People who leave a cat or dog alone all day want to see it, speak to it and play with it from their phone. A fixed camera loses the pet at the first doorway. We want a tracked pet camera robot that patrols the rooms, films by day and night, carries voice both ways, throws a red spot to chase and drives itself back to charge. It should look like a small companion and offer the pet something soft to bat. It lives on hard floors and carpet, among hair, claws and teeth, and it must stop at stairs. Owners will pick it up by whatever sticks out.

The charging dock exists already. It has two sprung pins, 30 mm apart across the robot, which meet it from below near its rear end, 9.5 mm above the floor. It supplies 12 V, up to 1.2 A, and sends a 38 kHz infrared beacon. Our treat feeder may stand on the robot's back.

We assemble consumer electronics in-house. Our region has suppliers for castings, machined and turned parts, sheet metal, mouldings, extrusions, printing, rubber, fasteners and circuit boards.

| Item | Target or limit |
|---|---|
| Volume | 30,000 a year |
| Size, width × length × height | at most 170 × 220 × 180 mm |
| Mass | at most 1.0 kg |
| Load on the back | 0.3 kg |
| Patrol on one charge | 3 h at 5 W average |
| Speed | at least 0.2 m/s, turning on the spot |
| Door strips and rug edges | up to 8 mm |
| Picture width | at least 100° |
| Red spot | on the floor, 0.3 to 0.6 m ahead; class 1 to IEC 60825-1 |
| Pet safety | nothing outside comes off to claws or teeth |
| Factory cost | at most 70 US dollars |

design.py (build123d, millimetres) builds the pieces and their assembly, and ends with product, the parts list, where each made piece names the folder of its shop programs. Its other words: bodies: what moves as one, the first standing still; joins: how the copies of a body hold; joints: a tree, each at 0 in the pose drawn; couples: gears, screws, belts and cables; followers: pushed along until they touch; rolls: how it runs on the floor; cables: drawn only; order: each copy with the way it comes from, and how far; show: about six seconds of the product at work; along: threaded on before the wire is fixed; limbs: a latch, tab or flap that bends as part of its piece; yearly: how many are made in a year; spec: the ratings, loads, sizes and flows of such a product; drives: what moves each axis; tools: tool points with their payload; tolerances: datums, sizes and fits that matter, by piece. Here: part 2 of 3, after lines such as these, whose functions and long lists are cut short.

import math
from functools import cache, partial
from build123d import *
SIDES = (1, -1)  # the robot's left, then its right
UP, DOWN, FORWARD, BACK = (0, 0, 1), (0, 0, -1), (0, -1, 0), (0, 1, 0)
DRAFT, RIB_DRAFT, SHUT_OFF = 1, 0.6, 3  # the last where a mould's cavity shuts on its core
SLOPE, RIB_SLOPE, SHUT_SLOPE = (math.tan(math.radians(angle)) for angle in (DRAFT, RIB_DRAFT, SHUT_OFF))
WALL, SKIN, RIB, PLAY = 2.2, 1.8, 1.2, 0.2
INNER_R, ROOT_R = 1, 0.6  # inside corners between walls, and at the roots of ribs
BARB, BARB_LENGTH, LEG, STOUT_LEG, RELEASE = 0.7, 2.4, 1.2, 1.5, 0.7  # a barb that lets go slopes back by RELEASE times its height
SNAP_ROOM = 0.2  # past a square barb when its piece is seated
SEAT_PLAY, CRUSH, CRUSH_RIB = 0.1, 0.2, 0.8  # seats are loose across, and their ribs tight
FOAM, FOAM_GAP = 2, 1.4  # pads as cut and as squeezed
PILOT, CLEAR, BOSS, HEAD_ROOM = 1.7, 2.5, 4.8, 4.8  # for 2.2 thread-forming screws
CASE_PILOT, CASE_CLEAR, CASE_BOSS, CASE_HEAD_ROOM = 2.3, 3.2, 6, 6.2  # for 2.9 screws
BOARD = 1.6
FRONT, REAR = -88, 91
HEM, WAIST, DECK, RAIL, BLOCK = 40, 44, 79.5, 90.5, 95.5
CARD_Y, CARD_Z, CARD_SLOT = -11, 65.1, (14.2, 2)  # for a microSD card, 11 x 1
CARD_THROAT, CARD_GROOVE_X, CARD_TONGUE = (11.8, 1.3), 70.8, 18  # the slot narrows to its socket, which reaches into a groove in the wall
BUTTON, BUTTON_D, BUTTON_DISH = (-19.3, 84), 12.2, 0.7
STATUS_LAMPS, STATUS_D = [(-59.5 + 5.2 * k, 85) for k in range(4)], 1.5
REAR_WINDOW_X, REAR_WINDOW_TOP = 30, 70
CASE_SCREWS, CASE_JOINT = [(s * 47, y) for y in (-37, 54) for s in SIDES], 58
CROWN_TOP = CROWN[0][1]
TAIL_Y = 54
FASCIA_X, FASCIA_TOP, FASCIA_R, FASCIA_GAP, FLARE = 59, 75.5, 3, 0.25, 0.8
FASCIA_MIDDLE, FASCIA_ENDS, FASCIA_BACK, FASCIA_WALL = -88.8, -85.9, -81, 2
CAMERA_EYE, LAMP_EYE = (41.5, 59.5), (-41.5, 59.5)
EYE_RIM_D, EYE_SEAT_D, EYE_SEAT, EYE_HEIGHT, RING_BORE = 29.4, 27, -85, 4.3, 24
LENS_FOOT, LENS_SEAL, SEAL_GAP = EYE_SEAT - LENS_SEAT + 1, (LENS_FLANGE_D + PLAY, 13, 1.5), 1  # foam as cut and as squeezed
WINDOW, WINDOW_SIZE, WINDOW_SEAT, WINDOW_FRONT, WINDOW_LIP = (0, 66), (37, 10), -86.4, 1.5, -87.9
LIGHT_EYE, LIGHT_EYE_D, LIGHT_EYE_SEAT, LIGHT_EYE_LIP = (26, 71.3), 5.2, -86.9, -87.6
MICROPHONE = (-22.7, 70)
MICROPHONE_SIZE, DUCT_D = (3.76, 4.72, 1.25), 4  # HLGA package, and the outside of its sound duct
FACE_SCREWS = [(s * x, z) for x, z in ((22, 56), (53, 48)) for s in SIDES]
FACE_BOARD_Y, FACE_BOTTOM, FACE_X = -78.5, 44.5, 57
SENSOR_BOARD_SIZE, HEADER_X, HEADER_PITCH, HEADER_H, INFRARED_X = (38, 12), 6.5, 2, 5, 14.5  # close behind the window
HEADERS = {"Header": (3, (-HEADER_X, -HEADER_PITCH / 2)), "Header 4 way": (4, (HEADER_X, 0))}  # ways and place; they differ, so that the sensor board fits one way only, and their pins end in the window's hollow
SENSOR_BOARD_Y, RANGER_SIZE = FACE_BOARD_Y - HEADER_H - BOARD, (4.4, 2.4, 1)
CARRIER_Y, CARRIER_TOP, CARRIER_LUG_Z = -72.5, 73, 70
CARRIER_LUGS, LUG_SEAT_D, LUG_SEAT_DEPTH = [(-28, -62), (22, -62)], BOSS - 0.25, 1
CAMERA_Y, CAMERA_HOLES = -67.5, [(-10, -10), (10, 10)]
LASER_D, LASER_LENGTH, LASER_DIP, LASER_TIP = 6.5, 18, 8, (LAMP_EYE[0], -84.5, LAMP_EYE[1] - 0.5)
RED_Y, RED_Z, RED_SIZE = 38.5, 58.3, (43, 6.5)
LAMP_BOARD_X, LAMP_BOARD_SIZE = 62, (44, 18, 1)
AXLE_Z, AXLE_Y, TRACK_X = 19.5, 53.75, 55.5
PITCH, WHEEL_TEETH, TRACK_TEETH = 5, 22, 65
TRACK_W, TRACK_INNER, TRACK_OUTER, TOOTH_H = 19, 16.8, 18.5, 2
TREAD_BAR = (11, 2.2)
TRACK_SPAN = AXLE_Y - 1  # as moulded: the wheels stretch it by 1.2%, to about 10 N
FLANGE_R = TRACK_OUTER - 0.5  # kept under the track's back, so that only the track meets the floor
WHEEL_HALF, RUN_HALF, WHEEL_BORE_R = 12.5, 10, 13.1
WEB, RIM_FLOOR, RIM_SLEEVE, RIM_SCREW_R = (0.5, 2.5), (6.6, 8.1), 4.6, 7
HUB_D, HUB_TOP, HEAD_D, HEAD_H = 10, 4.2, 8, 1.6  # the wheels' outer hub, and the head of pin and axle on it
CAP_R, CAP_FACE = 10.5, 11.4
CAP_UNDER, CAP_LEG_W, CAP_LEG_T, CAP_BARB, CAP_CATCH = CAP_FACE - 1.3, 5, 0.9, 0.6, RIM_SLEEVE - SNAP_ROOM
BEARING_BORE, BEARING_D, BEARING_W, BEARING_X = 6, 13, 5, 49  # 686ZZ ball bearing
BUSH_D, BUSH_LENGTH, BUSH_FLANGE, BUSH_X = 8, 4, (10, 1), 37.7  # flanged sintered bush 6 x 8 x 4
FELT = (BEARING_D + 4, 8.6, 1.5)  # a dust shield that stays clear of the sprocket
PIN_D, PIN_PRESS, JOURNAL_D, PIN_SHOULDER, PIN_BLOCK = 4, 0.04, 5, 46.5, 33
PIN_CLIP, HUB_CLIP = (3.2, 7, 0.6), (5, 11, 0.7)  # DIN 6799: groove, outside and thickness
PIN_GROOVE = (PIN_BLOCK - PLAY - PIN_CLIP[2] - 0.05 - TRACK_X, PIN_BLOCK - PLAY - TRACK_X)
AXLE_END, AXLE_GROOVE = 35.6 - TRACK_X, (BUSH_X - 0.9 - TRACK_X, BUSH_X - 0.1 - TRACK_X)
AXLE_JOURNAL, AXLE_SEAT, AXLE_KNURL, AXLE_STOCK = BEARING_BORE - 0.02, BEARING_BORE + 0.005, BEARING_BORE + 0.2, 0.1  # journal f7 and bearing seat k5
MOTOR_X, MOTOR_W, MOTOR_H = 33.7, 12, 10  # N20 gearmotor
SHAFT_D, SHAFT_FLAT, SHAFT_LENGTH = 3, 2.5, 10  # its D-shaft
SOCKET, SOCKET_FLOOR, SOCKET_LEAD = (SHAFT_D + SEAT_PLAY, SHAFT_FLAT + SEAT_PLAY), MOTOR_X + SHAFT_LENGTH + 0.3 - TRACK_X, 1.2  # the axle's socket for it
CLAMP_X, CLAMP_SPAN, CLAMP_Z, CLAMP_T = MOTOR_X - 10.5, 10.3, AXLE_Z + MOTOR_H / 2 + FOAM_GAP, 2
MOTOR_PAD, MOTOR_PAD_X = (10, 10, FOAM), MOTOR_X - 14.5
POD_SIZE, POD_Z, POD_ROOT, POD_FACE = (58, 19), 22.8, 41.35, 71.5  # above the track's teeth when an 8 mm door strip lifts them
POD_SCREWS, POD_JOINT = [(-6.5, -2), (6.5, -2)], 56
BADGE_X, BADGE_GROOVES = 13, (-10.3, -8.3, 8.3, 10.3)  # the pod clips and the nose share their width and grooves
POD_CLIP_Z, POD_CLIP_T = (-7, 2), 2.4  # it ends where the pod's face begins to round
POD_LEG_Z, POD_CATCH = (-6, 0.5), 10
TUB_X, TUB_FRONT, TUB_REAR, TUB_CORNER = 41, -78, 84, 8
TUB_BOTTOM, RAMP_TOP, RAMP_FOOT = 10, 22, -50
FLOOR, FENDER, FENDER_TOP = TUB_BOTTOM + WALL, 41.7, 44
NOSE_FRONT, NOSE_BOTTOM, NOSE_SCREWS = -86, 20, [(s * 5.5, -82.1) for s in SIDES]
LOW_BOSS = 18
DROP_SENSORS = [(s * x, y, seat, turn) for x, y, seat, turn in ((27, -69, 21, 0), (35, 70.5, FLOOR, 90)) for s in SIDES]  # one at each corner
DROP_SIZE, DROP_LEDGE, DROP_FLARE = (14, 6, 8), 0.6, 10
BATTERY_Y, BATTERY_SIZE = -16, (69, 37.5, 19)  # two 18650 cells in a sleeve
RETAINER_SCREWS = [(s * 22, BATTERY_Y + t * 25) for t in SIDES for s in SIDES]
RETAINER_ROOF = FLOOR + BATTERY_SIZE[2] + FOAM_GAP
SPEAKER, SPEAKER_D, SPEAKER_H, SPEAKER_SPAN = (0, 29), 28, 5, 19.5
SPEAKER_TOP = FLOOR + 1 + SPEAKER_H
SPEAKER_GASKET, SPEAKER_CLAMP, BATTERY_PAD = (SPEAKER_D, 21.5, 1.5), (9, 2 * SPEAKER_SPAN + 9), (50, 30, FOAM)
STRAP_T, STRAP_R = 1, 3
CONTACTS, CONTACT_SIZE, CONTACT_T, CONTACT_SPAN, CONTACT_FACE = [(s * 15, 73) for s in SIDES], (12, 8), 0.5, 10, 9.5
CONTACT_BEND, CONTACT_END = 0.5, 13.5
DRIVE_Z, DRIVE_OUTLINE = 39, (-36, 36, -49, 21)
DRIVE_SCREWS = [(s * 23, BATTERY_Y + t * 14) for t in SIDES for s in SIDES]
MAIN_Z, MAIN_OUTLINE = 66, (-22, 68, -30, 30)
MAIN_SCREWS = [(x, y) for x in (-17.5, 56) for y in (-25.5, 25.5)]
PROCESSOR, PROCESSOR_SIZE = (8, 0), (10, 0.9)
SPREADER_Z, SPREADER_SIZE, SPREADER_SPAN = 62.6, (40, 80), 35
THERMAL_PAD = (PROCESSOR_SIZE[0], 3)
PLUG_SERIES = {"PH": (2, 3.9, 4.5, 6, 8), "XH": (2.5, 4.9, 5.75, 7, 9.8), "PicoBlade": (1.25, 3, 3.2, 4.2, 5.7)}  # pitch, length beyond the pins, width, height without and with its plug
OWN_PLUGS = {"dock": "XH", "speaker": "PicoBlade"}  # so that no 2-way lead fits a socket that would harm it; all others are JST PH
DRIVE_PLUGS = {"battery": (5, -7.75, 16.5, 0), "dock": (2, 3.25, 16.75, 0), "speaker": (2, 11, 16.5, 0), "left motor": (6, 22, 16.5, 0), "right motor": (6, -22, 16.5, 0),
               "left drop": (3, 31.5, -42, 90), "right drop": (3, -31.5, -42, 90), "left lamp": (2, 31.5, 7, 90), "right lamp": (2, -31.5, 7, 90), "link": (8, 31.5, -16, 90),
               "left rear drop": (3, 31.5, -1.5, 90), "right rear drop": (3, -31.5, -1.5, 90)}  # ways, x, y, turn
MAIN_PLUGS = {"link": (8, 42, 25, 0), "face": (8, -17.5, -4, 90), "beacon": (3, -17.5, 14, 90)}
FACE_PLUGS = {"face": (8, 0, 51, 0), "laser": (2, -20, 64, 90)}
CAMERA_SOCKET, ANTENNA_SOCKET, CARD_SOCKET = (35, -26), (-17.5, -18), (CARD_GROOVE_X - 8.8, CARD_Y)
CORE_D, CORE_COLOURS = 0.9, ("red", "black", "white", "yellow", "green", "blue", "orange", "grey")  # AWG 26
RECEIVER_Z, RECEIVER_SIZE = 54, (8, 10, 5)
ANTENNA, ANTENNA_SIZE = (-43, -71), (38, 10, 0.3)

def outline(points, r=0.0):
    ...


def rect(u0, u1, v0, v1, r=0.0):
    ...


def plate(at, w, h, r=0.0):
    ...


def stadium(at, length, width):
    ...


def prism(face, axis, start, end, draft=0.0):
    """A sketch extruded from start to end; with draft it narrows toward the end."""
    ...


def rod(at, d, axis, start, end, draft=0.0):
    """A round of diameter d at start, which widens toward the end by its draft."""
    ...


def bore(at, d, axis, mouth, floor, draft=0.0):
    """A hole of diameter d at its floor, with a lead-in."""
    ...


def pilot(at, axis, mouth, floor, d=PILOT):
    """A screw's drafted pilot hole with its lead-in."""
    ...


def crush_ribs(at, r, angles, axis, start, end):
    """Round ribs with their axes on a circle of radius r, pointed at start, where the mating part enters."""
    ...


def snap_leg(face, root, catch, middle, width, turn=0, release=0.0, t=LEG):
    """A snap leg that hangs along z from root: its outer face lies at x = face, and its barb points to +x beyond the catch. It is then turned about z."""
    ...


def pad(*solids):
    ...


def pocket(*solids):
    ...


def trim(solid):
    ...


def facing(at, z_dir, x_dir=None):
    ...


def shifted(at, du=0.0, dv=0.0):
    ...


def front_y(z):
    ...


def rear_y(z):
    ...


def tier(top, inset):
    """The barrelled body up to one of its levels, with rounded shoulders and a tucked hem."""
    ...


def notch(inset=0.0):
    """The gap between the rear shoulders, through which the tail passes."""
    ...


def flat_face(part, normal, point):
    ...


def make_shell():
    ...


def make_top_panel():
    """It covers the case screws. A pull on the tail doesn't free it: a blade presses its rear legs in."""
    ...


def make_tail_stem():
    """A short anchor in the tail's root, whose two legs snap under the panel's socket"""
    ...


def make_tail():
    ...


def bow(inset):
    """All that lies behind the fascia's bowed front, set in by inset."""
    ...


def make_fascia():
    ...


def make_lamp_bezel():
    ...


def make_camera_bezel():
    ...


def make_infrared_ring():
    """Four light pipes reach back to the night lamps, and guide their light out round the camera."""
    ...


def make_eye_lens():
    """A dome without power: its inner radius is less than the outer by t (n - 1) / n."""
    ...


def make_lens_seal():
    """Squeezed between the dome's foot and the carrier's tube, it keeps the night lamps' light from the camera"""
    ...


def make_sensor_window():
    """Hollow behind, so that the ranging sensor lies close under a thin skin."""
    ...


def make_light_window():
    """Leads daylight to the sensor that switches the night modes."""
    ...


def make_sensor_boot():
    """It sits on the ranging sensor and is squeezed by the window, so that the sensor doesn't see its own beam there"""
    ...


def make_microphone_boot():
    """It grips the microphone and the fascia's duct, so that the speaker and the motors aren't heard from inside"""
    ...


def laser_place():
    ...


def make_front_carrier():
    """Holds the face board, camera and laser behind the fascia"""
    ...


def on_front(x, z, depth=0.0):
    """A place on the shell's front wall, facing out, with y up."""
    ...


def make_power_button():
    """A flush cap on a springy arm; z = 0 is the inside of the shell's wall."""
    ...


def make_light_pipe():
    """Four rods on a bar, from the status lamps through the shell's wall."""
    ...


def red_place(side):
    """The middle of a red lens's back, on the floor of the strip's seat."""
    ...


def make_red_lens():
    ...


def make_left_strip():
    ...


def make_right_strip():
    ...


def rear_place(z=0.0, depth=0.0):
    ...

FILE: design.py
def make_rear_panel():
    """Smoked, so that the dock's beacon shines through; only its edge shows."""
    w, h, t = RECEIVER_SIZE
    with BuildPart() as panel:
        with BuildSketch():
            add(rect(-62, 62, WAIST + 1, RAIL - 2.5, 5))
            add(notch(0.6), mode=Mode.SUBTRACT)
            with Locations(*((s * 17, 58) for s in SIDES)), GridLocations(4.5, 0, 4, 1):
                SlotOverall(16, 2, rotation=90, mode=Mode.SUBTRACT)  # vents
        extrude(amount=SKIN)
        pad(*(prism(Pos(s * (REAR_WINDOW_X - 0.8), REAR_WINDOW_TOP) * Rot(0, 0, s * SHUT_OFF) * plate((0, -12), RIB, 16), "z", 0, -2.8) for s in SIDES))
        pad(prism(plate((0, REAR_WINDOW_TOP - 0.7), 16, RIB), "z", 0, -2.8))  # these three tabs place it in the shell's window
        pad(prism(plate((0, RECEIVER_Z), w + 0.2 + 2 * RIB, h + 0.2 + 2 * RIB), "z", 0, -2.8))
        pocket(prism(plate((0, RECEIVER_Z), w + 0.2, h + 0.2), "z", 0, -3))
    return panel.part


# ---------------------------------------------------------------- tub

@cache
def trough(inset):
    """The part of the tub between the tracks or, set in by its wall, the room in it."""
    g = (FENDER_TOP + 1 - AXLE_Z) * SLOPE - inset
    x, front, rear, c = TUB_X + g, TUB_FRONT - g, TUB_REAR + g, TUB_CORNER - 0.6 * inset
    ramp = Plane((0, RAMP_FOOT, TUB_BOTTOM), z_dir=(0, RAMP_TOP - TUB_BOTTOM, RAMP_FOOT - TUB_FRONT)).offset(inset)
    with BuildPart() as form:
        pad(prism(outline([(c - x, front), (x - c, front), (x, front + c), (x, rear - c / 2), (x - c / 2, rear), (c / 2 - x, rear), (-x, rear - c / 2), (-x, front + c)], 3), "z", FENDER_TOP + (1 if inset else 0), TUB_BOTTOM + inset, DRAFT))
        split(bisect_by=ramp, keep=Keep.TOP)
        fillet(form.edges().filter_by(Axis.X).group_by(Axis.Z)[0].sort_by(Axis.Y)[0], 20 - inset)
        fillet([e for f in form.faces() if f.normal_at().Z < -0.5 for e in f.edges() if abs(e.center().X) > 1 or not TUB_FRONT + 3 < e.center().Y < 0], INNER_R if inset else 1.5)
    return form.part


def fender():
    """The plate that closes the shell above the tracks."""
    gap = WALL + 0.3
    front, rear, ear = front_y(FENDER_TOP) + gap, rear_y(FENDER_TOP) - gap, FASCIA_BACK + 0.3
    section = [(-TUB_X - 2, FENDER), (TUB_X + 2, FENDER), (75, FENDER + 0.4), (75, FENDER_TOP), (-75, FENDER_TOP), (-75, FENDER + 0.4)]
    with BuildPart() as deck:
        pad(prism(outline(section), "y", front - 2, rear))
        trim(tier(DECK, gap))
        fillet(deck.edges().filter_by(lambda e: abs((e % 0.5).Z) > 0.9 and e.center().Y > 0), INNER_R)
        trim(bow(FASCIA_WALL + 0.3) + prism(rect(FASCIA_X, 80, front, 0), "z", 30, 80) + prism(rect(-80, -FASCIA_X, front, 0), "z", 30, 80))
        fillet(deck.edges().filter_by(lambda e: abs((e % 0.5).Z) > 0.9 and e.center().Y < front + 0.1 and abs(e.center().X) > FASCIA_X + 1), INNER_R)
        pocket(*(prism(rect(s * (FASCIA_X - 2.2), s * (FASCIA_X + 0.8), FRONT, ear), "z", 30, 80) for s in SIDES))
    return deck.part


def axle_bores(side):
    """What a side slide's pins leave in the tub: the ribbed seats of bearing and bush, the idler pin's hole and the pod's pilots."""
    rear, front, end = (AXLE_Y, AXLE_Z), (-AXLE_Y, AXLE_Z), BEARING_X + BEARING_W

    def ribs(d, count, start, stop):
        return crush_ribs(rear, (d - CRUSH + CRUSH_RIB) / 2, range(0, 360, 360 // count), "x", side * start, side * stop)
    cuts = [rod(rear, BUSH_D + SEAT_PLAY, "x", side * BUSH_X, side * (BUSH_X + BUSH_LENGTH)) - ribs(BUSH_D, 6, BUSH_X + BUSH_LENGTH, BUSH_X - 1),
            rod(rear, BEARING_D - 1.5, "x", side * (BUSH_X + BUSH_LENGTH), side * end, RIB_DRAFT),
            bore(rear, BEARING_D + SEAT_PLAY, "x", side * end, side * BEARING_X) - ribs(BEARING_D, 8, end - 0.5, BEARING_X - 1),
            bore(front, PIN_D - PIN_PRESS, "x", side * PIN_SHOULDER, side * (PIN_BLOCK - 0.5))]
    return cuts + [pilot((y, POD_Z + z), "x", side * POD_JOINT, side * (TUB_X + 1)) for y, z in POD_SCREWS]


def drop_place(x, y, seat, turn):
    return Pos(x, y, seat) * Rot(0, 0, turn)


def drop_window(seat):
    """It widens toward the floor, clear of the sensor's beams."""
    depth = seat - TUB_BOTTOM + 1
    size, flare = [v - 2 * DROP_LEDGE for v in DROP_SIZE[:2]], depth * math.tan(math.radians(DROP_FLARE))
    return prism(plate((0, 0), *(v + 2 * flare for v in size)), "z", -depth, 0, DROP_FLARE)


def drop_pocket():
    """Crush ribs hold the sensor on its ledge."""
    length, width, height = DROP_SIZE
    inset = (CRUSH_RIB - CRUSH) / 2
    ribs = [rib for s in SIDES for rib in crush_ribs((s * length / 4, 0), width / 2 + inset, (90, 270), "z", height - 3, 0)] + crush_ribs((0, 0), length / 2 + inset, (0, 180), "z", height - 3, 0)
    return prism(plate((0, 0), length + 0.4, width + 0.4), "z", 2 * height, 0, RIB_DRAFT / 2) - ribs


def floor_holes():
    """Sound holes, vents, and the windows of the contacts and drop sensors."""
    grille = [SPEAKER] + [shifted(SPEAKER, r * math.cos(k * math.tau / n), r * math.sin(k * math.tau / n)) for r, n in ((4.5, 6), (9, 12)) for k in range(n)]
    holes = [rod(at, 2, "z", TUB_BOTTOM - 1, FLOOR + 1) for at in grille]
    holes += [prism(stadium((s * 30, y), 10, 2), "z", TUB_BOTTOM - 1, FLOOR + 1) for s in SIDES for y in (20, 25, 30, 35)]
    holes += [prism(plate(at, CONTACT_SIZE[0] + 0.4, CONTACT_SIZE[1] + 0.4), "z", TUB_BOTTOM - 1, FLOOR + 1) for at in CONTACTS]
    return holes + [drop_place(*sensor) * drop_window(sensor[2]) for sensor in DROP_SENSORS]


@cache
def tub_room():
    """The room in the tub, less the cradles, pockets and bosses that stand in it"""
    def stand(face, top):
        return prism(face, "z", TUB_BOTTOM, top, RIB_DRAFT)
    motor_top = AXLE_Z + MOTOR_H / 2
    screwed = [(at, LOW_BOSS) for at in RETAINER_SCREWS] + [(shifted(at, s * CONTACT_SPAN), LOW_BOSS) for at in CONTACTS for s in SIDES]
    screwed += [(shifted(SPEAKER, s * SPEAKER_SPAN), SPEAKER_TOP) for s in SIDES] + [((s * CLAMP_X, AXLE_Y + t * CLAMP_SPAN), CLAMP_Z) for s in SIDES for t in SIDES]
    with BuildPart() as fittings:
        pad(*(rod(at, BOSS, "z", top, TUB_BOTTOM, RIB_DRAFT) for at, top in screwed))
        pad(rod(SPEAKER, SPEAKER_D + 3, "z", FLOOR + 2.8, TUB_BOTTOM))
        pocket(rod(SPEAKER, SPEAKER_D + 0.4, "z", FLOOR + 3, TUB_BOTTOM))
        for s in SIDES:
            pad(stand(plate((s * (BATTERY_SIZE[0] / 2 + 1.2), BATTERY_Y), 1.6, 28), LOW_BOSS + 4))
            pad(stand(rect(s * (PIN_BLOCK - 0.1), s * TUB_X, -AXLE_Y - 4.1, -AXLE_Y + 4.1), AXLE_Z + 4))
        pad(*(stand(drop_place(x, y, 0, turn) * plate((0, 0), DROP_SIZE[0] + 3.6, DROP_SIZE[1] + 3.6), seat + 5.5) for x, y, seat, turn in DROP_SENSORS))
    with BuildPart() as room:
        add(trough(WALL))
        pocket(*(stand(rect(s * (MOTOR_X - 21.5), s * TUB_X, AXLE_Y + t * (MOTOR_W / 2 + 0.06), AXLE_Y + t * (MOTOR_W / 2 + 2.2)), motor_top) for s in SIDES for t in SIDES))
        fillet(room.edges(Select.NEW), INNER_R)
        pocket(*(stand(plate((s * (MOTOR_X - back), AXLE_Y), 2, MOTOR_W + 2), AXLE_Z - MOTOR_H / 2) for s in SIDES for back in (18.5, 9, 1)))
        fillet(room.edges(Select.NEW), ROOT_R)
        pocket(fittings.part)
        roots = room.edges().filter_by(lambda e: abs((e @ 0.5).Z - FLOOR) < 0.01)
        fillet(roots.filter_by(GeomType.CIRCLE).filter_by(lambda e: math.dist(tuple(e.arc_center)[:2], SPEAKER) < 0.01), ROOT_R)
        roots = room.edges().filter_by(lambda e: abs((e @ 0.5).Z - FLOOR) < 0.01)
        fillet(roots.filter_by(Axis.Y).filter_by(lambda e: abs(e.center().Y - BATTERY_Y) < 0.01), ROOT_R)
        pad(*(pilot(at, "z", top, FLOOR - 0.8) for at, top in screwed), *(drop_place(*sensor) * drop_pocket() for sensor in DROP_SENSORS))
    return room.part


def make_tub():
    length, height, t = LAMP_BOARD_SIZE
    with BuildPart() as tub:
        pad(trough(0), fender())
        fillet(flat_face(tub.part, DOWN, (0, NOSE_SCREWS[0][1], FENDER)).inner_wires().edges(), INNER_R)
        for s in SIDES:
            pad(rod((AXLE_Y, AXLE_Z), BEARING_D + 4, "x", s * (BEARING_X + BEARING_W), s * (TUB_X - 1), RIB_DRAFT))
            pad(rod((-AXLE_Y, AXLE_Z), PIN_D + 4.5, "x", s * PIN_SHOULDER, s * (TUB_X - 1), DRAFT))
            pad(*(rod((y, POD_Z + z), BOSS, "x", s * POD_JOINT, s * (TUB_X - 1), DRAFT) for y, z in POD_SCREWS))
            for end in SIDES:  # slotted posts for the lamp boards
                y = RED_Y + end * length / 2
                pad(prism(rect(s * (LAMP_BOARD_X - 1.5), s * (LAMP_BOARD_X + t + 1.5), y - end * 2, y + end * 1.5), "z", FENDER_TOP, FENDER_TOP + 9, RIB_DRAFT))
            pocket(prism(plate((s * (LAMP_BOARD_X + t / 2), RED_Y), t + 0.45, length + 0.65), "z", FENDER_TOP + 10, FENDER_TOP, RIB_DRAFT))
        pad(*(rod(at, CASE_BOSS, "z", CASE_JOINT, FENDER_TOP, DRAFT) for at in CASE_SCREWS))
        pocket(tub_room())
        fillet(flat_face(tub.part, UP, (TUB_X, 0, FENDER_TOP)).inner_wires().sort_by(SortBy.LENGTH)[-1].edges(), INNER_R + WALL)
        pocket(*(cut for s in SIDES for cut in axle_bores(s)))
        pocket(*floor_holes(), *(rod(at, CLEAR, "z", FENDER - 1, FENDER_TOP + 1) for at in NOSE_SCREWS))
        pocket(*(pilot(at, "z", CASE_JOINT, FENDER_TOP, CASE_PILOT) for at in CASE_SCREWS))
    return tub.part


def nose_room():
    """It is open toward the tub, so its sides lean as a shut-off"""
    x, floor = BADGE_X - RIB - 0.2, NOSE_BOTTOM + SKIN
    return prism(rect(-x, x, NOSE_FRONT, TUB_FRONT + 2.5), "z", FENDER, floor, SHUT_OFF) & prism(rect(-BADGE_X, BADGE_X, NOSE_FRONT + 2, 0), "z", FENDER, floor, RIB_DRAFT)


def nose_relief():
    """Clears the round corner under the tub's fender"""
    return prism(outline([(TUB_FRONT - 0.6 - INNER_R, FENDER), (TUB_FRONT + 1, FENDER), (TUB_FRONT - 0.2, FENDER - INNER_R - 0.4)]), "x", -BADGE_X - 0.5, BADGE_X + 0.5)


def make_nose():
    back = TUB_FRONT - 0.5
    with BuildPart() as nose:
        pad(prism(rect(-BADGE_X, BADGE_X, NOSE_FRONT, back, 0.8), "z", FENDER, NOSE_BOTTOM, RIB_DRAFT))
        pocket(nose_room(), nose_relief())
        pad(*(rod(at, BOSS - 0.3, "z", FENDER, NOSE_BOTTOM + 1, RIB_DRAFT) for at in NOSE_SCREWS))
        pocket(*(prism(plate((x, NOSE_FRONT), 1.2, 1.4), "z", NOSE_BOTTOM, FENDER - 1, RIB_DRAFT) for x in BADGE_GROOVES))
        pocket(*(pilot(at, "z", FENDER, FENDER - 9) for at in NOSE_SCREWS))
    return nose.part


def make_pod():
    """Fills the track's loop between the wheels; z = 0 is its outer face."""
    depth, joint = POD_FACE - POD_ROOT, POD_JOINT - POD_FACE
    length, width = (v + depth * SLOPE for v in POD_SIZE)
    low, high = POD_LEG_Z
    with BuildPart() as room:
        pad(prism(stadium((0, 0), length - 2 * SKIN, width - 2 * SKIN), "z", -depth, -SKIN, DRAFT))
        fillet(room.edges().group_by(Axis.Z)[-1], 0.8)
        pocket(*(rod(at, HEAD_ROOM + 2.4, "z", joint - 1.2, 0, RIB_DRAFT) for at in POD_SCREWS))
        pocket(*(prism(rect(s * (BADGE_X + 0.05), s * (BADGE_X + 1.9), low - 0.5, high + 0.5), "z", 0, SNAP_ROOM - POD_CATCH, RIB_DRAFT) for s in SIDES))
        pad(*(rod(at, BOSS + 0.2, "z", joint, joint - 1.2, 8) for at in POD_SCREWS))
    with BuildPart() as pod:
        pad(prism(stadium((0, 0), length, width), "z", -depth, 0, DRAFT))
        fillet(pod.edges().group_by(Axis.Z)[-1], 2.5)
        pocket(room.part)
        pocket(*(rod(at, HEAD_ROOM - 0.2, "z", joint + SKIN, 1, RIB_DRAFT) + rod(at, CLEAR, "z", joint - 1, joint + 3) for at in POD_SCREWS))
        pocket(*(prism(rect(s * (BADGE_X + 0.05), s * (BADGE_X - 2.6), low - 0.25, high + 0.25), "z", -SKIN - 0.5, 1) for s in SIDES))
    return pod.part


def make_pod_clip():
    """Covers the pod's screws; its barbs are square, so that no claw pulls it off."""
    low, high = POD_LEG_Z
    with BuildPart() as clip:
        with BuildSketch() as face:
            add(rect(-BADGE_X, BADGE_X, *POD_CLIP_Z))
            chamfer(face.vertices().group_by(Axis.Y)[-1], 1.2)
        extrude(amount=POD_CLIP_T)
        chamfer(clip.edges().group_by(Axis.Z)[-1], 0.4)
        with Locations(*((x, 0, POD_CLIP_T) for x in BADGE_GROOVES)):
            Box(1, 30, 1, mode=Mode.SUBTRACT)
        pad(*(snap_leg(BADGE_X, 0, -POD_CATCH, s * (low + high) / 2, high - low, 90 - 90 * s, t=STOUT_LEG) for s in SIDES))
    return clip.part


def make_motor_clamp():
    """Its rib drops between the gearbox's plates and holds the motor along its axis"""
    face = MOTOR_X - CLAMP_X
    with BuildPart() as clamp:
        with BuildSketch() as top:
            add(rect(-10, face, -MOTOR_W / 2 - 2, MOTOR_W / 2 + 2, 1))
            SlotOverall(2 * CLAMP_SPAN + 7, 7, rotation=90)
            with GridLocations(0, 2 * CLAMP_SPAN, 1, 2):
                Circle(CLEAR / 2, mode=Mode.SUBTRACT)
        extrude(amount=CLAMP_T)
        pad(prism(rect(face - 4.4, face - 1.2, -2.5, 2.5), "z", 0, -FOAM_GAP - 1.4))
        chamfer(clamp.edges().group_by(Axis.Z)[0].filter_by(Axis.Y), 0.8)
    return clamp.part


def make_battery_retainer():
    """A bridge over the battery, which carries the drive board"""
    x, inner, roof = 28, BATTERY_SIZE[1] / 2 + 0.4, RETAINER_ROOF
    foot, lean = RETAINER_SCREWS[0][1] - BATTERY_Y + 3.5, (roof - LOW_BOSS) * SLOPE
    half = [(foot, LOW_BOSS), (foot, LOW_BOSS + SKIN), (inner + SKIN, LOW_BOSS + SKIN), (inner + SKIN - lean, roof + SKIN), (inner - lean, roof), (inner, LOW_BOSS)]
    section = [*half[:4], *((-y, z) for y, z in half[3::-1]), *((-y, z) for y, z in half[:3:-1]), *half[4:]]
    with BuildPart() as retainer:
        with BuildSketch(mode=Mode.PRIVATE) as bridge:
            add(outline(section))
            for corners, r in (((half[2], half[4]), INNER_R), ((half[3], half[5]), INNER_R + SKIN)):
                fillet([v for v in bridge.vertices() if any(math.dist((abs(v.X), v.Y), c) < 0.01 for c in corners)], r)
        pad(prism(bridge.face(), "x", -x - 1, x + 1))
        trim(prism(plate((0, 0), 2 * x, 2 * foot + 0.4, 3), "z", LOW_BOSS, DRIVE_Z, DRAFT))
        pad(*(rod(shifted(at, 0, -BATTERY_Y), BOSS, "z", DRIVE_Z, roof + SKIN, DRAFT) for at in DRIVE_SCREWS))
        pocket(*(pilot(shifted(at, 0, -BATTERY_Y), "z", DRIVE_Z, roof + 1) for at in DRIVE_SCREWS))
        pocket(*(rod(shifted(at, 0, -BATTERY_Y), CLEAR, "z", LOW_BOSS - 1, LOW_BOSS + 3) for at in RETAINER_SCREWS))
    return retainer.part


def foam_pad(length, width, thickness):
    with BuildPart() as foam:
        with BuildSketch():
            RectangleRounded(length, width, 2)
        extrude(amount=thickness)
    return foam.part


def make_battery_pad():
    return foam_pad(*BATTERY_PAD)


def make_motor_pad():
    return foam_pad(*MOTOR_PAD)


def gasket(outer, inner, thickness):
    with BuildPart() as ring:
        with BuildSketch():
            Circle(outer / 2)
            Circle(inner / 2, mode=Mode.SUBTRACT)
        extrude(amount=thickness)
    return ring.part


def make_speaker_gasket():
    return gasket(*SPEAKER_GASKET)


def make_felt_washer():
    return gasket(*FELT)


def strap(width, length, span):
    """A flat stamping with a screw hole near each end."""
    with BuildPart() as sheet:
        with BuildSketch():
            RectangleRounded(width, length, STRAP_R)
            with GridLocations(0, 2 * span, 1, 2):
                Circle(CLEAR / 2, mode=Mode.SUBTRACT)
        extrude(amount=STRAP_T)
    return sheet.part


def make_speaker_clamp():
    return strap(*SPEAKER_CLAMP, SPEAKER_SPAN)


def make_heat_spreader():
    return strap(*SPREADER_SIZE, SPREADER_SPAN)


def make_thermal_pad():
    with BuildPart() as gap_pad:
        with BuildSketch():
            RectangleRounded(THERMAL_PAD[0], THERMAL_PAD[0], 1)
        extrude(amount=THERMAL_PAD[1])
    return gap_pad.part


def make_contact():
    """A hat-shaped charging pad; z = 0 is the face that meets the dock"""
    x, t, high = CONTACT_SIZE[0] / 2, CONTACT_T, LOW_BOSS - CONTACT_FACE
    half = [(x, 0), (x, high), (CONTACT_END, high), (CONTACT_END, high + t), (x - t, high + t), (x - t, t)]
    with BuildPart() as contact:
        with BuildSketch(Plane.XZ) as section:
            Polygon(*half, *((-u, v) for u, v in half[::-1]), align=None)
            for corners, r in (((half[0], half[4]), CONTACT_BEND + t), ((half[1], half[5]), CONTACT_BEND)):
                fillet([v for v in section.vertices() if any(math.dist((abs(v.X), v.Y), c) < 0.01 for c in corners)], r)
        extrude(amount=CONTACT_SIZE[1] / 2, both=True)
        with GridLocations(2 * CONTACT_SPAN, 0, 2, 1):
            Hole(CLEAR / 2)
    return contact.part


# ---------------------------------------------------------------- running gear; z points outward from the track's middle

@cache
def toothed_wheel():
    """Toothed rim, inner flange, web and outer hub, with two bosses for the outer rim."""
    lean, root = RUN_HALF * RIB_SLOPE, TRACK_INNER - TOOTH_H - 0.15
    with BuildPart() as wheel:
        with BuildSketch(Plane.XZ) as section:
            Polygon((0, WEB[0]), (WHEEL_BORE_R - 0.3, WEB[0]), (WHEEL_BORE_R - 0.15, 0.6 - WHEEL_HALF), (WHEEL_BORE_R + 0.4, -WHEEL_HALF), (FLANGE_R - 0.6, -WHEEL_HALF), (FLANGE_R - 0.03, 0.6 - WHEEL_HALF),
                    (FLANGE_R, -RUN_HALF), (TRACK_INNER + lean, -RUN_HALF), (TRACK_INNER - lean, RUN_HALF), (WHEEL_BORE_R, RUN_HALF), (WHEEL_BORE_R - 0.1, WEB[1]), (0, WEB[1]), align=None)
            fillet(section.vertices().filter_by(lambda v: v.X > 1 and abs(v.Y) < RUN_HALF - 1), INNER_R)
        revolve(axis=Axis.Z)
        with PolarLocations(0, WHEEL_TEETH, start_angle=90):
            pocket(prism(outline([(root - 2 * lean, -1.05), (TRACK_INNER + 0.8, -1.95), (TRACK_INNER + 0.8, 1.95), (root - 2 * lean, 1.05)]), "z", RUN_HALF, -RUN_HALF, RIB_DRAFT))
        pad(*(rod((s * RIM_SCREW_R, 0), BOSS - 0.2, "z", RIM_FLOOR[0], WEB[1], DRAFT) for s in SIDES))
        pad(rod((0, 0), HUB_D, "z", HUB_TOP, WEB[1], DRAFT), prism(plate((0, 0), 2 * RIM_SCREW_R, 3.6), "z", WEB[1], HUB_TOP))
        pocket(*(pilot((s * RIM_SCREW_R, 0), "z", RIM_FLOOR[0], WEB[0] + 0.6) for s in SIDES))
    return wheel.part


def d_section(d, over_flat):
    return Face(Wire.make_circle(d / 2)) & rect(-d, d, -d, over_flat - d / 2)


def make_sprocket():
    """Pressed on its axle's knurl, between the axle's head and the bearing's inner ring."""
    shoulder = BEARING_X + BEARING_W - TRACK_X
    with BuildPart() as sprocket:
        add(toothed_wheel())
        pad(rod((0, 0), BEARING_BORE + 2.1, "z", shoulder, WEB[0]))
        pocket(bore((0, 0), AXLE_KNURL - 0.1, "z", HUB_TOP, shoulder))
    return sprocket.part


def axle_profile(stock=0.0):
    """The drive axle's half section; as headed, it has stock for grinding on journal and bearing seat."""
    shoulder, seat = BEARING_X + BEARING_W - TRACK_X, BEARING_X - 0.5 - TRACK_X
    journal, fit, knurl, top = (AXLE_JOURNAL + stock) / 2, (AXLE_SEAT + stock) / 2, AXLE_KNURL / 2, HUB_TOP + HEAD_H
    return [(0, AXLE_END), (journal - 0.3, AXLE_END), (journal, AXLE_END + 0.3), (journal, seat - 0.5), (fit, seat), (fit, shoulder + 0.3), (knurl, shoulder + 0.8), (knurl, HUB_TOP),
            (HEAD_D / 2, HUB_TOP), (HEAD_D / 2, top - 0.3), (HEAD_D / 2 - 0.3, top), (0, top)]


def make_drive_axle():
    """It runs in the bearing and the bush, so that the gearmotor, whose D-shaft slides into its socket, only turns it"""
    with BuildPart() as axle:
        with BuildSketch(Plane.XZ):
            Polygon(*axle_profile(), align=None)
        revolve(axis=Axis.Z)
        pocket(rod((0, 0), HEAD_D, "z", *AXLE_GROOVE) - rod((0, 0), HUB_CLIP[0], "z", *AXLE_GROOVE))
        pocket(prism(d_section(*SOCKET).face(), "z", AXLE_END, SOCKET_FLOOR), rod((0, 0), SOCKET[1] * 2 - SOCKET[0], "z", AXLE_END + SOCKET_LEAD, AXLE_END, 45))
    return axle.part


def make_idler():
    """Its bore tapers like its pin and reaches to both sides of the track's middle, so that it runs upright."""
    end = PIN_SHOULDER + PLAY - TRACK_X
    with BuildPart() as idler:
        add(toothed_wheel())
        pad(rod((0, 0), JOURNAL_D + 3.6, "z", end, WEB[0], DRAFT))
        pocket(bore((0, 0), JOURNAL_D + PLAY, "z", HUB_TOP, end, RIB_DRAFT))
    return idler.part


def make_wheel_rim():
    """The outer flange, which goes on after the track."""
    bore, sleeve = CAP_R + 0.15, WHEEL_BORE_R - 0.15
    with BuildPart() as rim:
        with BuildSketch(Plane.XZ):
            Polygon((3, RIM_FLOOR[0]), (bore, RIM_FLOOR[0]), (bore, RIM_SLEEVE), (sleeve - 0.5, RIM_SLEEVE), (sleeve - 0.1, RIM_SLEEVE + 0.5), (sleeve, RUN_HALF), (FLANGE_R, RUN_HALF),
                    (FLANGE_R - 0.03, WHEEL_HALF - 0.6), (FLANGE_R - 0.6, WHEEL_HALF), (bore + 1.9, WHEEL_HALF), (bore, CAP_FACE - 0.8), (bore, RIM_FLOOR[1]), (3, RIM_FLOOR[1]), align=None)
        revolve(axis=Axis.Z)
        pocket(*(rod((s * RIM_SCREW_R, 0), CLEAR, "z", RIM_FLOOR[0], RIM_FLOOR[1]) for s in SIDES))
        pocket(*(prism(rect(-CAP_LEG_W / 2 - PLAY, CAP_LEG_W / 2 + PLAY, s * (CAP_R - 2.6), s * FLANGE_R), "z", *RIM_FLOOR) & rod((0, 0), 2 * bore, "z", *RIM_FLOOR) for s in SIDES))
    return rim.part


def cap_flanks(end):
    """The wedge between the flanks of a hub cap's legs; they lean as a shut-off"""
    return prism(plate((0, 0), CAP_LEG_W + 0.1, 3 * CAP_R), "z", CAP_UNDER, end, SHUT_OFF)


def cap_gaps():
    """Where the skirt is left out for the legs"""
    return prism(plate((0, 0), CAP_LEG_W + 2.6, 3 * CAP_R), "z", RIM_FLOOR[1], CAP_UNDER, SHUT_OFF)


def make_hub_cap():
    """Covers the rim's screws; it lies sunk, and its barbs are square."""
    with BuildPart() as legs:
        with BuildSketch(Plane.XZ):
            Polygon((CAP_R - CAP_LEG_T - 0.08, CAP_UNDER), (CAP_R - 0.06, CAP_UNDER), (CAP_R, CAP_CATCH), (CAP_R + CAP_BARB, CAP_CATCH), (CAP_R + CAP_BARB, CAP_CATCH - 0.4), (CAP_R - 0.1, CAP_CATCH - 1.7), (CAP_R - CAP_LEG_T, CAP_CATCH - 1.7), align=None)
        revolve(axis=Axis.Z)
        trim(cap_flanks(0))
    with BuildPart() as cap:
        with BuildSketch(Plane.XZ) as section:
            Polygon((0, CAP_UNDER), (CAP_R - 1.1, CAP_UNDER), (CAP_R - 1.1, RIM_FLOOR[1]), (CAP_R - 0.04, RIM_FLOOR[1]), (CAP_R - 0.06, CAP_UNDER), (CAP_R - 0.08, CAP_FACE), (0, CAP_FACE), align=None)
            fillet(section.vertices().group_by(Axis.Y)[-1].sort_by(Axis.X)[-1], 0.6)
        revolve(axis=Axis.Z)
        pocket(cap_gaps())
        add(legs.part)
    return cap.part


def track_stations():
    """For each tooth, the wheel centre or run point that it hangs on and the angle at which it points outward."""
    wrap, run = WHEEL_TEETH * PITCH / 2, 2 * AXLE_Y
    for k in range(TRACK_TEETH):
        half, s = divmod(k * PITCH, wrap + run)
        way = 1 - 2 * half
        yield Location((way * TRACK_SPAN * (1 - max(s - wrap, 0) / AXLE_Y), 0, 0), 180 * (half + min(s / wrap, 1)) - 90)


def make_track():
    """Polyurethane of 90 Shore A. It is moulded a little short, and so lies into the wheels that stretch it"""
    tip = TRACK_INNER - TOOTH_H
    with BuildPart() as track:
        with BuildSketch():
            SlotCenterToCenter(2 * TRACK_SPAN, 2 * TRACK_OUTER)
            SlotCenterToCenter(2 * TRACK_SPAN, 2 * TRACK_INNER, mode=Mode.SUBTRACT)
            with Locations(*track_stations()):
                Polygon((TRACK_INNER + 0.3, 1.3), (tip, 0.65), (tip, -0.65), (TRACK_INNER + 0.3, -1.3), align=None)
        extrude(amount=TRACK_W / 2, both=True)
        with Locations(*track_stations()):
            pad(prism(Rot(0, 0, 90) * stadium((0, 0), *TREAD_BAR), "x", TRACK_OUTER - 0.2, AXLE_Z, 15))
    return track.part


def make_idler_pin():
    """Headed, with a tapered journal, a shoulder and a rolled groove for its clip"""
    with BuildPart() as pin:
        with BuildSketch(Plane.XZ):
            Polygon(*pin_profile(), align=None)
        revolve(axis=Axis.Z)
        pocket(rod((0, 0), PIN_D + 1, "z", *PIN_GROOVE) - rod((0, 0), PIN_CLIP[0], "z", *PIN_GROOVE))
    return pin.part


def pin_profile():
    shoulder, head, tip = PIN_SHOULDER - TRACK_X, HUB_TOP + PLAY, PIN_BLOCK - 2.2 - TRACK_X
    return [(0, tip), (PIN_D / 2 - 0.3, tip), (PIN_D / 2, tip + 0.3), (PIN_D / 2, shoulder), (JOURNAL_D / 2, shoulder), (JOURNAL_D / 2 + (head - shoulder) * RIB_SLOPE, head),
            (HEAD_D / 2, head), (HEAD_D / 2, head + HEAD_H - 0.3), (HEAD_D / 2 - 0.3, head + HEAD_H), (0, head + HEAD_H)]


# ---------------------------------------------------------------- boards

def plug_size(ways, series="PH"):
    pitch, ends, *others = PLUG_SERIES[series]
    return pitch * (ways - 1) + ends, *others


def plug_piece(name, ways):
    return f"{name.capitalize()} plug" if name in OWN_PLUGS else f"Plug {ways} way"


def bare_board(face, holes, thickness=BOARD):
    with BuildPart() as board:
        with BuildSketch():
            add(face)
            for at, d in holes:
                with Locations(at):
                    Circle(d / 2, mode=Mode.SUBTRACT)
        extrude(amount=thickness)
    return board.part


def make_drive_board():
    """A driver reaches the battery retainer's screws through it, so that both lift off as one."""
    return bare_board(rect(*DRIVE_OUTLINE, 2), [(at, 2.4) for at in DRIVE_SCREWS] + [(at, 5) for at in RETAINER_SCREWS])


def make_main_board():
    """It hangs with its parts down, so its own y runs toward the robot's face."""
    x0, x1, y0, y1 = MAIN_OUTLINE
    tip, near, far = CARD_GROOVE_X - PLAY, -CARD_Y - CARD_TONGUE / 2, -CARD_Y + CARD_TONGUE / 2
    face = outline([(x0, -y1), (x1, -y1), (x1, near), (tip, near), (tip, far), (x1, far), (x1, -y0), (x0, -y0)], 1)
    return bare_board(face, [((x, -y), 2.4) for x, y in MAIN_SCREWS])


def make_face_board():
    top, arm = FASCIA_TOP - 0.5, BUTTON[1] + 6
    face = outline([(-FACE_X, FACE_BOTTOM), (FACE_X, FACE_BOTTOM), (FACE_X, top), (BUTTON[0] + 7, top), (BUTTON[0] + 7, arm), (-FACE_X - 6, arm), (-FACE_X - 6, top), (-FACE_X, top - 6)], 1)
    return bare_board(face, [(CAMERA_EYE, 18), (LAMP_EYE, 9), *((at, 2.4) for at in FACE_SCREWS)])


def make_sensor_board():
    return bare_board(plate((0, 0), *SENSOR_BOARD_SIZE, 2), [])


def make_lamp_board():
    length, height, t = LAMP_BOARD_SIZE
    return bare_board(plate((0, height / 2), length, height, 0.5), [], t)

# ---------------------------------------------------------------- bought parts

def make_screw(d, length):
    with BuildPart() as screw:
        with BuildSketch(Plane.XZ):
            Polygon((0, -length), (0.1 * d, -length), (d / 2, 0.8 * d - length), (d / 2, 0), (0.95 * d, 0), (0.95 * d, 0.48 * d), (0.63 * d, 0.83 * d), (0, 0.83 * d), align=None)
        revolve(axis=Axis.Z)
        with Locations((0, 0, 0.83 * d)), PolarLocations(0, 2, angular_range=180):
            Box(d, 0.22 * d, 0.8 * d, mode=Mode.SUBTRACT)
    return screw.part


def make_gearmotor():
    """Brass plates and posts, steel gears, the can, and the encoder with its plug; z = 0 is the gearbox's face."""
    with BuildPart() as motor:
        pad(*(prism(plate((0, 0), MOTOR_W, MOTOR_H, 0.6), "z", z, z - t) for z, t in ((0, 1), (-4.6, 0.8), (-8, 1))))
        pad(*(rod((s * 4.4, s * 3.4), 2.4, "z", 0, -9) for s in SIDES), rod((0, 0), 4, "z", 0, 0.7))
        pad(rod((-4.2, 2), 2.2, "z", -1, -8), rod((-2.4, 1.2), 6, "z", -6, -6.6), rod((2.4, -1.2), 6, "z", -7, -7.6), rod((2.4, -1.2), 2, "z", -5, -8))
        pad(rod((0, 0), MOTOR_W, "z", -9, -24) & prism(plate((0, 0), 14, MOTOR_H), "z", -9, -24), rod((0, 0), 5, "z", -24, -25))
        pad(prism(rect(-6, 6, -5, 12, 1), "z", -25, -26), rod((0, 0), 8, "z", -26, -28.5), prism(rect(-5.3, 5.3, 6, 12), "z", -26, -29.5))
        pocket(rod((0, 0), SHAFT_D + 0.06, "z", 1, -5.4))
    return motor.part


def make_gearmotor_shaft():
    with BuildPart() as shaft:
        pad(rod((0, 0), SHAFT_D, "z", -5.3, 1.95), rod((0, 0), 6, "z", -1.1, -2.6), prism(d_section(SHAFT_D, SHAFT_FLAT).face(), "z", 1.95, SHAFT_LENGTH))
        chamfer(shaft.edges().group_by(Axis.Z)[-1], 0.2)
    return shaft.part


def make_bearing_outer():
    return gasket(BEARING_D, 8.4, BEARING_W)


def make_bearing_inner():
    return gasket(8.2, BEARING_BORE, BEARING_W)


def make_bush():
    with BuildPart() as bush:
        pad(rod((0, 0), BUSH_D, "z", 0, BUSH_LENGTH), rod((0, 0), BUSH_FLANGE[0], "z", 0, BUSH_FLANGE[1]))
        pocket(rod((0, 0), BEARING_BORE + 0.01, "z", 0, BUSH_LENGTH))
        chamfer(bush.edges().group_by(Axis.Z)[-1], 0.3)
    return bush.part


def make_clip(groove, outside, thickness):
    with BuildPart() as clip:
        add(gasket(outside, groove, thickness))
        pocket(prism(plate((0, -outside / 2), 0.83 * groove, outside), "z", 0, thickness))
    return clip.part


def make_battery():
    length, width, height = BATTERY_SIZE
    with BuildPart() as pack:
        with BuildSketch(Plane.YZ):
            SlotOverall(width, height)
        extrude(amount=length / 2, both=True)
        fillet(pack.faces().filter_by(Axis.X).edges(), 1)
    return pack.part


def make_speaker():
    with BuildPart() as speaker:
        with BuildSketch(Plane.XZ):
            Polygon((0, 1.2), (10, 0.8), (11, 0), (SPEAKER_D / 2, 0), (SPEAKER_D / 2, 2.2), (8, 3), (7.5, SPEAKER_H), (0, SPEAKER_H), align=None)
        revolve(axis=Axis.Z)
    return speaker.part


def make_camera():
    """Sensor board, filter changer and an M12 x 0.5 lens; z = 0 is the board's front."""
    with BuildPart() as camera:
        pad(prism(plate((0, 0), 25, 25, 1.5), "z", -1.2, 0), prism(plate((0, 0), 15, 15, 1), "z", 0, 3), prism(plate((0, 7), 16, 5), "z", -1.2, -3.2))
        pad(rod((0, 0), 14, "z", 3, 10.5), rod((0, 0), 12, "z", 10.5, 15), rod((0, 0), 13, "z", 15, 19))
        pocket(rod((0, 0), 5, "z", 18, 19, 70), *(rod(at, 2.4, "z", -2, 1) for at in CAMERA_HOLES))
    return camera.part


def make_laser():
    with BuildPart() as laser:
        pad(rod((0, 0), LASER_D, "z", 0, -LASER_LENGTH))
        pocket(rod((0, 0), 2.5, "z", 0, -1))
    return laser.part


def block(w, d, h):
    with BuildPart() as unit:
        Box(w, d, h, align=(Align.CENTER, Align.CENTER, Align.MIN))
    return unit.part


def make_plug(ways, series="PH"):
    """A keyed socket with its plug in it; its pins are left off"""
    length, width, socket, height = plug_size(ways, series)
    with BuildPart() as plug:
        add(block(length, width, socket))
        pad(prism(plate((0, 0), length - 0.4, width - 1), "z", socket, height))
        pocket(prism(plate((0, width / 2), length - PLUG_SERIES[series][1] - 0.1, 1), "z", 2, socket))
    return plug.part


def make_header(ways):
    return block(HEADER_PITCH, ways * HEADER_PITCH, HEADER_H)


def make_card_socket():
    """Its mouth takes a microSD card, 11 x 1, which stands 1.7 out of it when latched."""
    with BuildPart() as socket:
        add(block(16, 13.9, 1.7))
        pocket(prism(rect(-5.3, 9, -5.6, 5.6), "z", 0.35, 1.45))
    return socket.part


def make_switch():
    with BuildPart() as switch:
        add(block(6, 6, 3.5))
        pocket(rod((0, 0), 3.6, "z", 1.5, 3.5))
    return switch.part


def make_switch_stem():
    with BuildPart() as stem:
        pad(rod((0, 0), 3.5, "z", 2, 5))
    return stem.part


# ---------------------------------------------------------------- places

WHEELS = [(s, y) for y in (AXLE_Y, -AXLE_Y) for s in SIDES]  # sprockets, then idlers


def outward(side, x, y, z):
    return facing((side * x, y, z), (side, 0, 0), (0, side, 0))


def forward(at, y):
    return facing((at[0], y, at[1]), FORWARD, (1, 0, 0))


def backward(at, y):
    return facing((at[0], y, at[1]), BACK, (1, 0, 0))


def hanging(at, z):
    return facing((*at, z), DOWN, (1, 0, 0))


def wheel_place(side, y):
    """The idlers stand half a tooth on from the sprockets."""
    return outward(side, TRACK_X, y, AXLE_Z) * Rot(0, 0, 0 if y > 0 else 90)


SCREWS = {
    "contacts": [Pos(*shifted(at, s * CONTACT_SPAN), LOW_BOSS + CONTACT_T) for at in CONTACTS for s in SIDES],
    "speaker": [Pos(*shifted(SPEAKER, s * SPEAKER_SPAN), SPEAKER_TOP + STRAP_T) for s in SIDES],
    **{("motor", s): [Pos(s * CLAMP_X, AXLE_Y + t * CLAMP_SPAN, CLAMP_Z + CLAMP_T) for t in SIDES] for s in SIDES},
    **{("pod", s): [outward(s, POD_JOINT + SKIN, y, POD_Z + z) for y, z in POD_SCREWS] for s in SIDES},
    **{wheel: [wheel_place(*wheel) * Pos(s * RIM_SCREW_R, 0, RIM_FLOOR[1]) for s in SIDES] for wheel in WHEELS},
    "retainer": [Pos(*at, LOW_BOSS + SKIN) for at in RETAINER_SCREWS],
    "drive board": [Pos(*at, DRIVE_Z + BOARD) for at in DRIVE_SCREWS],
    "camera": [backward(shifted(CAMERA_EYE, *at), CAMERA_Y + 1.2) for at in CAMERA_HOLES],
    "carrier": [hanging(at, CARRIER_LUG_Z - 2) for at in CARRIER_LUGS],
    "main board": [hanging(at, MAIN_Z) for at in MAIN_SCREWS],
    "spreader": [hanging(shifted(PROCESSOR, 0, s * SPREADER_SPAN), SPREADER_Z - STRAP_T) for s in SIDES],
}
PLUGS = {
    **{("Drive board-1", name): (ways, Pos(x, y, DRIVE_Z + BOARD) * Rot(0, 0, turn)) for name, (ways, x, y, turn) in DRIVE_PLUGS.items()},
    **{("Main board-1", name): (ways, hanging((x, y), MAIN_Z) * Rot(0, 0, turn)) for name, (ways, x, y, turn) in MAIN_PLUGS.items()},
    **{("Face board-1", name): (ways, backward((x, z), FACE_BOARD_Y + BOARD) * Rot(0, 0, turn)) for name, (ways, x, z, turn) in FACE_PLUGS.items()},
}


def plugs(ways):
    socket = make_plug(ways)
    return [place * socket for (board, name), (n, place) in PLUGS.items() if n == ways and name not in OWN_PLUGS]


def own_plug(name):
    ways, place = PLUGS["Drive board-1", name]
    return place * make_plug(ways, OWN_PLUGS[name])


if __name__ == "__main__":
    screw, face_screw, case_screw = make_screw(2.2, 6.5), make_screw(2.2, 8), make_screw(2.9, 9.5)
    sprocket, idler, rim, cap, track, pin = make_sprocket(), make_idler(), make_wheel_rim(), make_hub_cap(), make_track(), make_idler_pin()
    pin_clip, hub_clip, motor_pad, axle, bush = make_clip(*PIN_CLIP), make_clip(*HUB_CLIP), make_motor_pad(), make_drive_axle(), make_bush()
    header, long_header = (forward(shifted(WINDOW, *at), FACE_BOARD_Y) * make_header(ways) for ways, at in HEADERS.values())
    motor, shaft, clamp, outer_ring, inner_ring, felt = make_gearmotor(), make_gearmotor_shaft(), make_motor_clamp(), make_bearing_outer(), make_bearing_inner(), make_felt_washer()
    pod, pod_clip, red_lens, lamp_board, eye_lens, contact, drop_sensor = make_pod(), make_pod_clip(), make_red_lens(), make_lamp_board(), make_eye_lens(), make_contact(), block(*DROP_SIZE)
    assembly = Compound(children=[
        Pos() * make_tub(),  # Tub-1
        Pos() * make_shell(),  # Shell-1
        Pos() * make_top_panel(),  # Top panel-1
        Pos(0, TAIL_Y, CROWN_TOP) * make_tail(),  # Tail-1
        Pos(0, TAIL_Y, CROWN_TOP) * make_tail_stem(),  # Tail stem-1
        Pos() * make_fascia(),  # Fascia-1
        forward(LAMP_EYE, EYE_SEAT) * make_lamp_bezel(),  # Lamp bezel-1
        forward(CAMERA_EYE, EYE_SEAT) * make_camera_bezel(),  # Camera bezel-1
        forward(CAMERA_EYE, EYE_SEAT) * make_infrared_ring(),  # Infrared ring-1
        *[forward(at, EYE_SEAT) * eye_lens for at in (CAMERA_EYE, LAMP_EYE)],  # Eye lens
        forward(WINDOW, WINDOW_SEAT) * make_sensor_window(),  # Sensor window-1
        forward(LIGHT_EYE, LIGHT_EYE_SEAT) * make_light_window(),  # Light window-1
        backward(CAMERA_EYE, LENS_FOOT) * make_lens_seal(),  # Lens seal-1
        Pos() * header,  # Header-1
        Pos() * long_header,  # Header 4 way-1
        forward(WINDOW, SENSOR_BOARD_Y + BOARD) * make_sensor_board(),  # Sensor board-1
        forward(WINDOW, SENSOR_BOARD_Y) * block(*RANGER_SIZE),  # Ranging sensor-1
        forward(WINDOW, SENSOR_BOARD_Y) * make_sensor_boot(),  # Sensor boot-1
        forward((0, 0), FACE_BOARD_Y + BOARD) * make_face_board(),  # Face board-1
        forward(MICROPHONE, FACE_BOARD_Y) * block(*MICROPHONE_SIZE),  # Microphone-1
        forward(MICROPHONE, FACE_BOARD_Y) * make_microphone_boot(),  # Microphone boot-1
        forward(BUTTON, FACE_BOARD_Y) * make_switch(),  # Power switch-1
        forward(BUTTON, FACE_BOARD_Y) * make_switch_stem(),  # Switch stem-1
        Pos() * make_front_carrier(),  # Front carrier-1
        forward(CAMERA_EYE, CAMERA_Y) * make_camera(),  # Camera-1
        laser_place() * make_laser(),  # Laser-1
        on_front(*BUTTON, WALL) * make_power_button(),  # Power button-1
        on_front((STATUS_LAMPS[0][0] + STATUS_LAMPS[-1][0]) / 2, STATUS_LAMPS[0][1], WALL) * make_light_pipe(),  # Light pipe-1
        Pos() * make_left_strip(),  # Left strip-1
        Pos() * make_right_strip(),  # Right strip-1
        *[red_place(s) * red_lens for s in SIDES],  # Red lens
        *[outward(s, LAMP_BOARD_X, RED_Y, FENDER_TOP) * lamp_board for s in SIDES],  # Lamp board
        rear_place() * make_rear_panel(),  # Rear panel-1
        rear_place() * Pos(0, RECEIVER_Z, -RECEIVER_SIZE[2]) * block(*RECEIVER_SIZE),  # Dock receiver-1
        hanging(ANTENNA, BLOCK - WALL) * block(*ANTENNA_SIZE),  # Antenna-1
        hanging((0, 0), MAIN_Z + BOARD) * make_main_board(),  # Main board-1
        hanging(PROCESSOR, MAIN_Z) * block(PROCESSOR_SIZE[0], *PROCESSOR_SIZE),  # Processor-1
        hanging(CARD_SOCKET, MAIN_Z) * make_card_socket(),  # Card socket-1
        Pos(*PROCESSOR, SPREADER_Z) * make_thermal_pad(),  # Thermal pad-1
        hanging(PROCESSOR, SPREADER_Z) * make_heat_spreader(),  # Heat spreader-1
        Pos() * make_nose(),  # Nose-1
        *[outward(s, POD_FACE, 0, POD_Z) * pod for s in SIDES],  # Pod
        *[outward(s, POD_FACE, 0, POD_Z) * pod_clip for s in SIDES],  # Pod clip
        *[outward(s, MOTOR_X, AXLE_Y, AXLE_Z) * motor for s in SIDES],  # Gearmotor
        *[outward(s, MOTOR_X, AXLE_Y, AXLE_Z) * shaft for s in SIDES],  # Gearmotor shaft
        *[Pos(s * CLAMP_X, AXLE_Y, CLAMP_Z) * Rot(0, 0, 90 - 90 * s) * clamp for s in SIDES],  # Motor clamp
        *[hanging((s * MOTOR_PAD_X, AXLE_Y), CLAMP_Z) * motor_pad for s in SIDES],  # Motor pad
        *[outward(s, BEARING_X, AXLE_Y, AXLE_Z) * outer_ring for s in SIDES],  # Bearing outer ring
        *[outward(s, BEARING_X, AXLE_Y, AXLE_Z) * inner_ring for s in SIDES],  # Bearing inner ring
        *[outward(s, BEARING_X + BEARING_W, AXLE_Y, AXLE_Z) * felt for s in SIDES],  # Felt washer
        *[outward(s, BUSH_X, AXLE_Y, AXLE_Z) * bush for s in SIDES],  # Bush
        *[wheel_place(s, AXLE_Y) * axle for s in SIDES],  # Drive axle
        *[wheel_place(s, AXLE_Y) * sprocket for s in SIDES],  # Sprocket
        *[wheel_place(s, -AXLE_Y) * idler for s in SIDES],  # Idler
        *[wheel_place(s, -AXLE_Y) * pin for s in SIDES],  # Idler pin
        *[outward(s, TRACK_X + PIN_GROOVE[0] + 0.02, -AXLE_Y, AXLE_Z) * pin_clip for s in SIDES],  # Pin clip
        *[outward(s, TRACK_X + AXLE_GROOVE[0] + 0.05, AXLE_Y, AXLE_Z) * hub_clip for s in SIDES],  # Hub clip
        *[wheel_place(*wheel) * rim for wheel in WHEELS],  # Wheel rim
        *[wheel_place(*wheel) * cap for wheel in WHEELS],  # Hub cap
        *[outward(1, s * TRACK_X, 0, AXLE_Z) * track for s in SIDES],  # Track
        *[Pos(*at, CONTACT_FACE) * contact for at in CONTACTS],  # Contact
        *[drop_place(*sensor) * drop_sensor for sensor in DROP_SENSORS],  # Drop sensor
        Pos(*SPEAKER, FLOOR) * make_speaker_gasket(),  # Speaker gasket-1
        Pos(*SPEAKER, SPEAKER_TOP - SPEAKER_H) * make_speaker(),  # Speaker-1
        Pos(*SPEAKER, SPEAKER_TOP) * Rot(0, 0, 90) * make_speaker_clamp(),  # Speaker clamp-1
        Pos(0, BATTERY_Y, FLOOR + BATTERY_SIZE[2] / 2) * make_battery(),  # Battery-1
        hanging((0, BATTERY_Y), RETAINER_ROOF) * make_battery_pad(),  # Battery pad-1
        Pos(0, BATTERY_Y, 0) * make_battery_retainer(),  # Battery retainer-1
        Pos(0, 0, DRIVE_Z) * make_drive_board(),  # Drive board-1
        own_plug("dock"),  # Dock plug-1
        own_plug("speaker"),  # Speaker plug-1
        *plugs(2),  # Plug 2 way
        *plugs(3),  # Plug 3 way
        *plugs(5),  # Plug 5 way
        *plugs(6),  # Plug 6 way
        *plugs(8),  # Plug 8 way
        *[place * screw for places in SCREWS.values() for place in places],  # Screw
        *[place * face_screw for place in [backward(at, FACE_BOARD_Y + 2 * BOARD) for at in FACE_SCREWS] + [Pos(*at, FENDER_TOP) for at in NOSE_SCREWS]],  # Face screw
        *[Pos(*at, CASE_JOINT + WALL) * case_screw for at in CASE_SCREWS],  # Case screw
    ])


def copies(name, count):
    return [f"{name}-{k + 1}" for k in range(count)]


def screws(*uses):
    every = [use for use, places in SCREWS.items() for place in places]
    return [f"Screw-{k + 1}" for k, use in enumerate(every) if use in uses]


def plug_name(key):
    pieces = {k: plug_piece(k[1], ways) for k, (ways, place) in PLUGS.items()}
    return f"{pieces[key]}-{[k for k in pieces if pieces[k] == pieces[key]].index(key) + 1}"


def plugs_on(board):
    return [plug_name(key) for key in PLUGS if key[0] == board]


def plug_end(board, name, way=0.0):
    """Where a lead leaves its plug, and in which direction; way counts from the plug's middle."""
    place = PLUGS[board + " board-1", name][1]
    pitch, *others, height = PLUG_SERIES[OWN_PLUGS.get(name, "PH")]
    return (place * Pos(way * pitch, 0, height)).position, Plane(place).z_dir


def lead(d, colour, start, *between, end):
    """A cable that leaves start along its direction and enters end against it."""
    points = [["body", list(start[0]), list(start[1])], *(["body", list(p)] for p in between), ["body", list(end[0]), list(-Vector(end[1]))]]
    return {"d": d, "finish": colour + " plastic", "through": points}


def loom(cores, start, *between, end):
    """A round bundle of thin wires, each from its own pin to its own pin; start and end give the place of a pin."""
    path = [Vector(p) for p in (start(0)[0], *between, end(0)[0])]
    sections = [Plane(p, (after - before).cross(Vector(UP)), after - before) for before, p, after in zip(path, path[1:], path[2:])]
    r = CORE_D / 2 / math.sin(math.pi / cores) + 0.05
    return [lead(CORE_D, CORE_COLOURS[k], start(k - (cores - 1) / 2), *((section.location * Rot(0, 0, 360 * k / cores) * Pos(r, 0, 0)).position for section in sections), end=end(k - (cores - 1) / 2)) for k in range(cores)]


def pins(at, row, way):
    """The pins of a bought unit's own small plug."""
    return lambda k: (Vector(at) + Vector(row) * 1.5 * k, way)
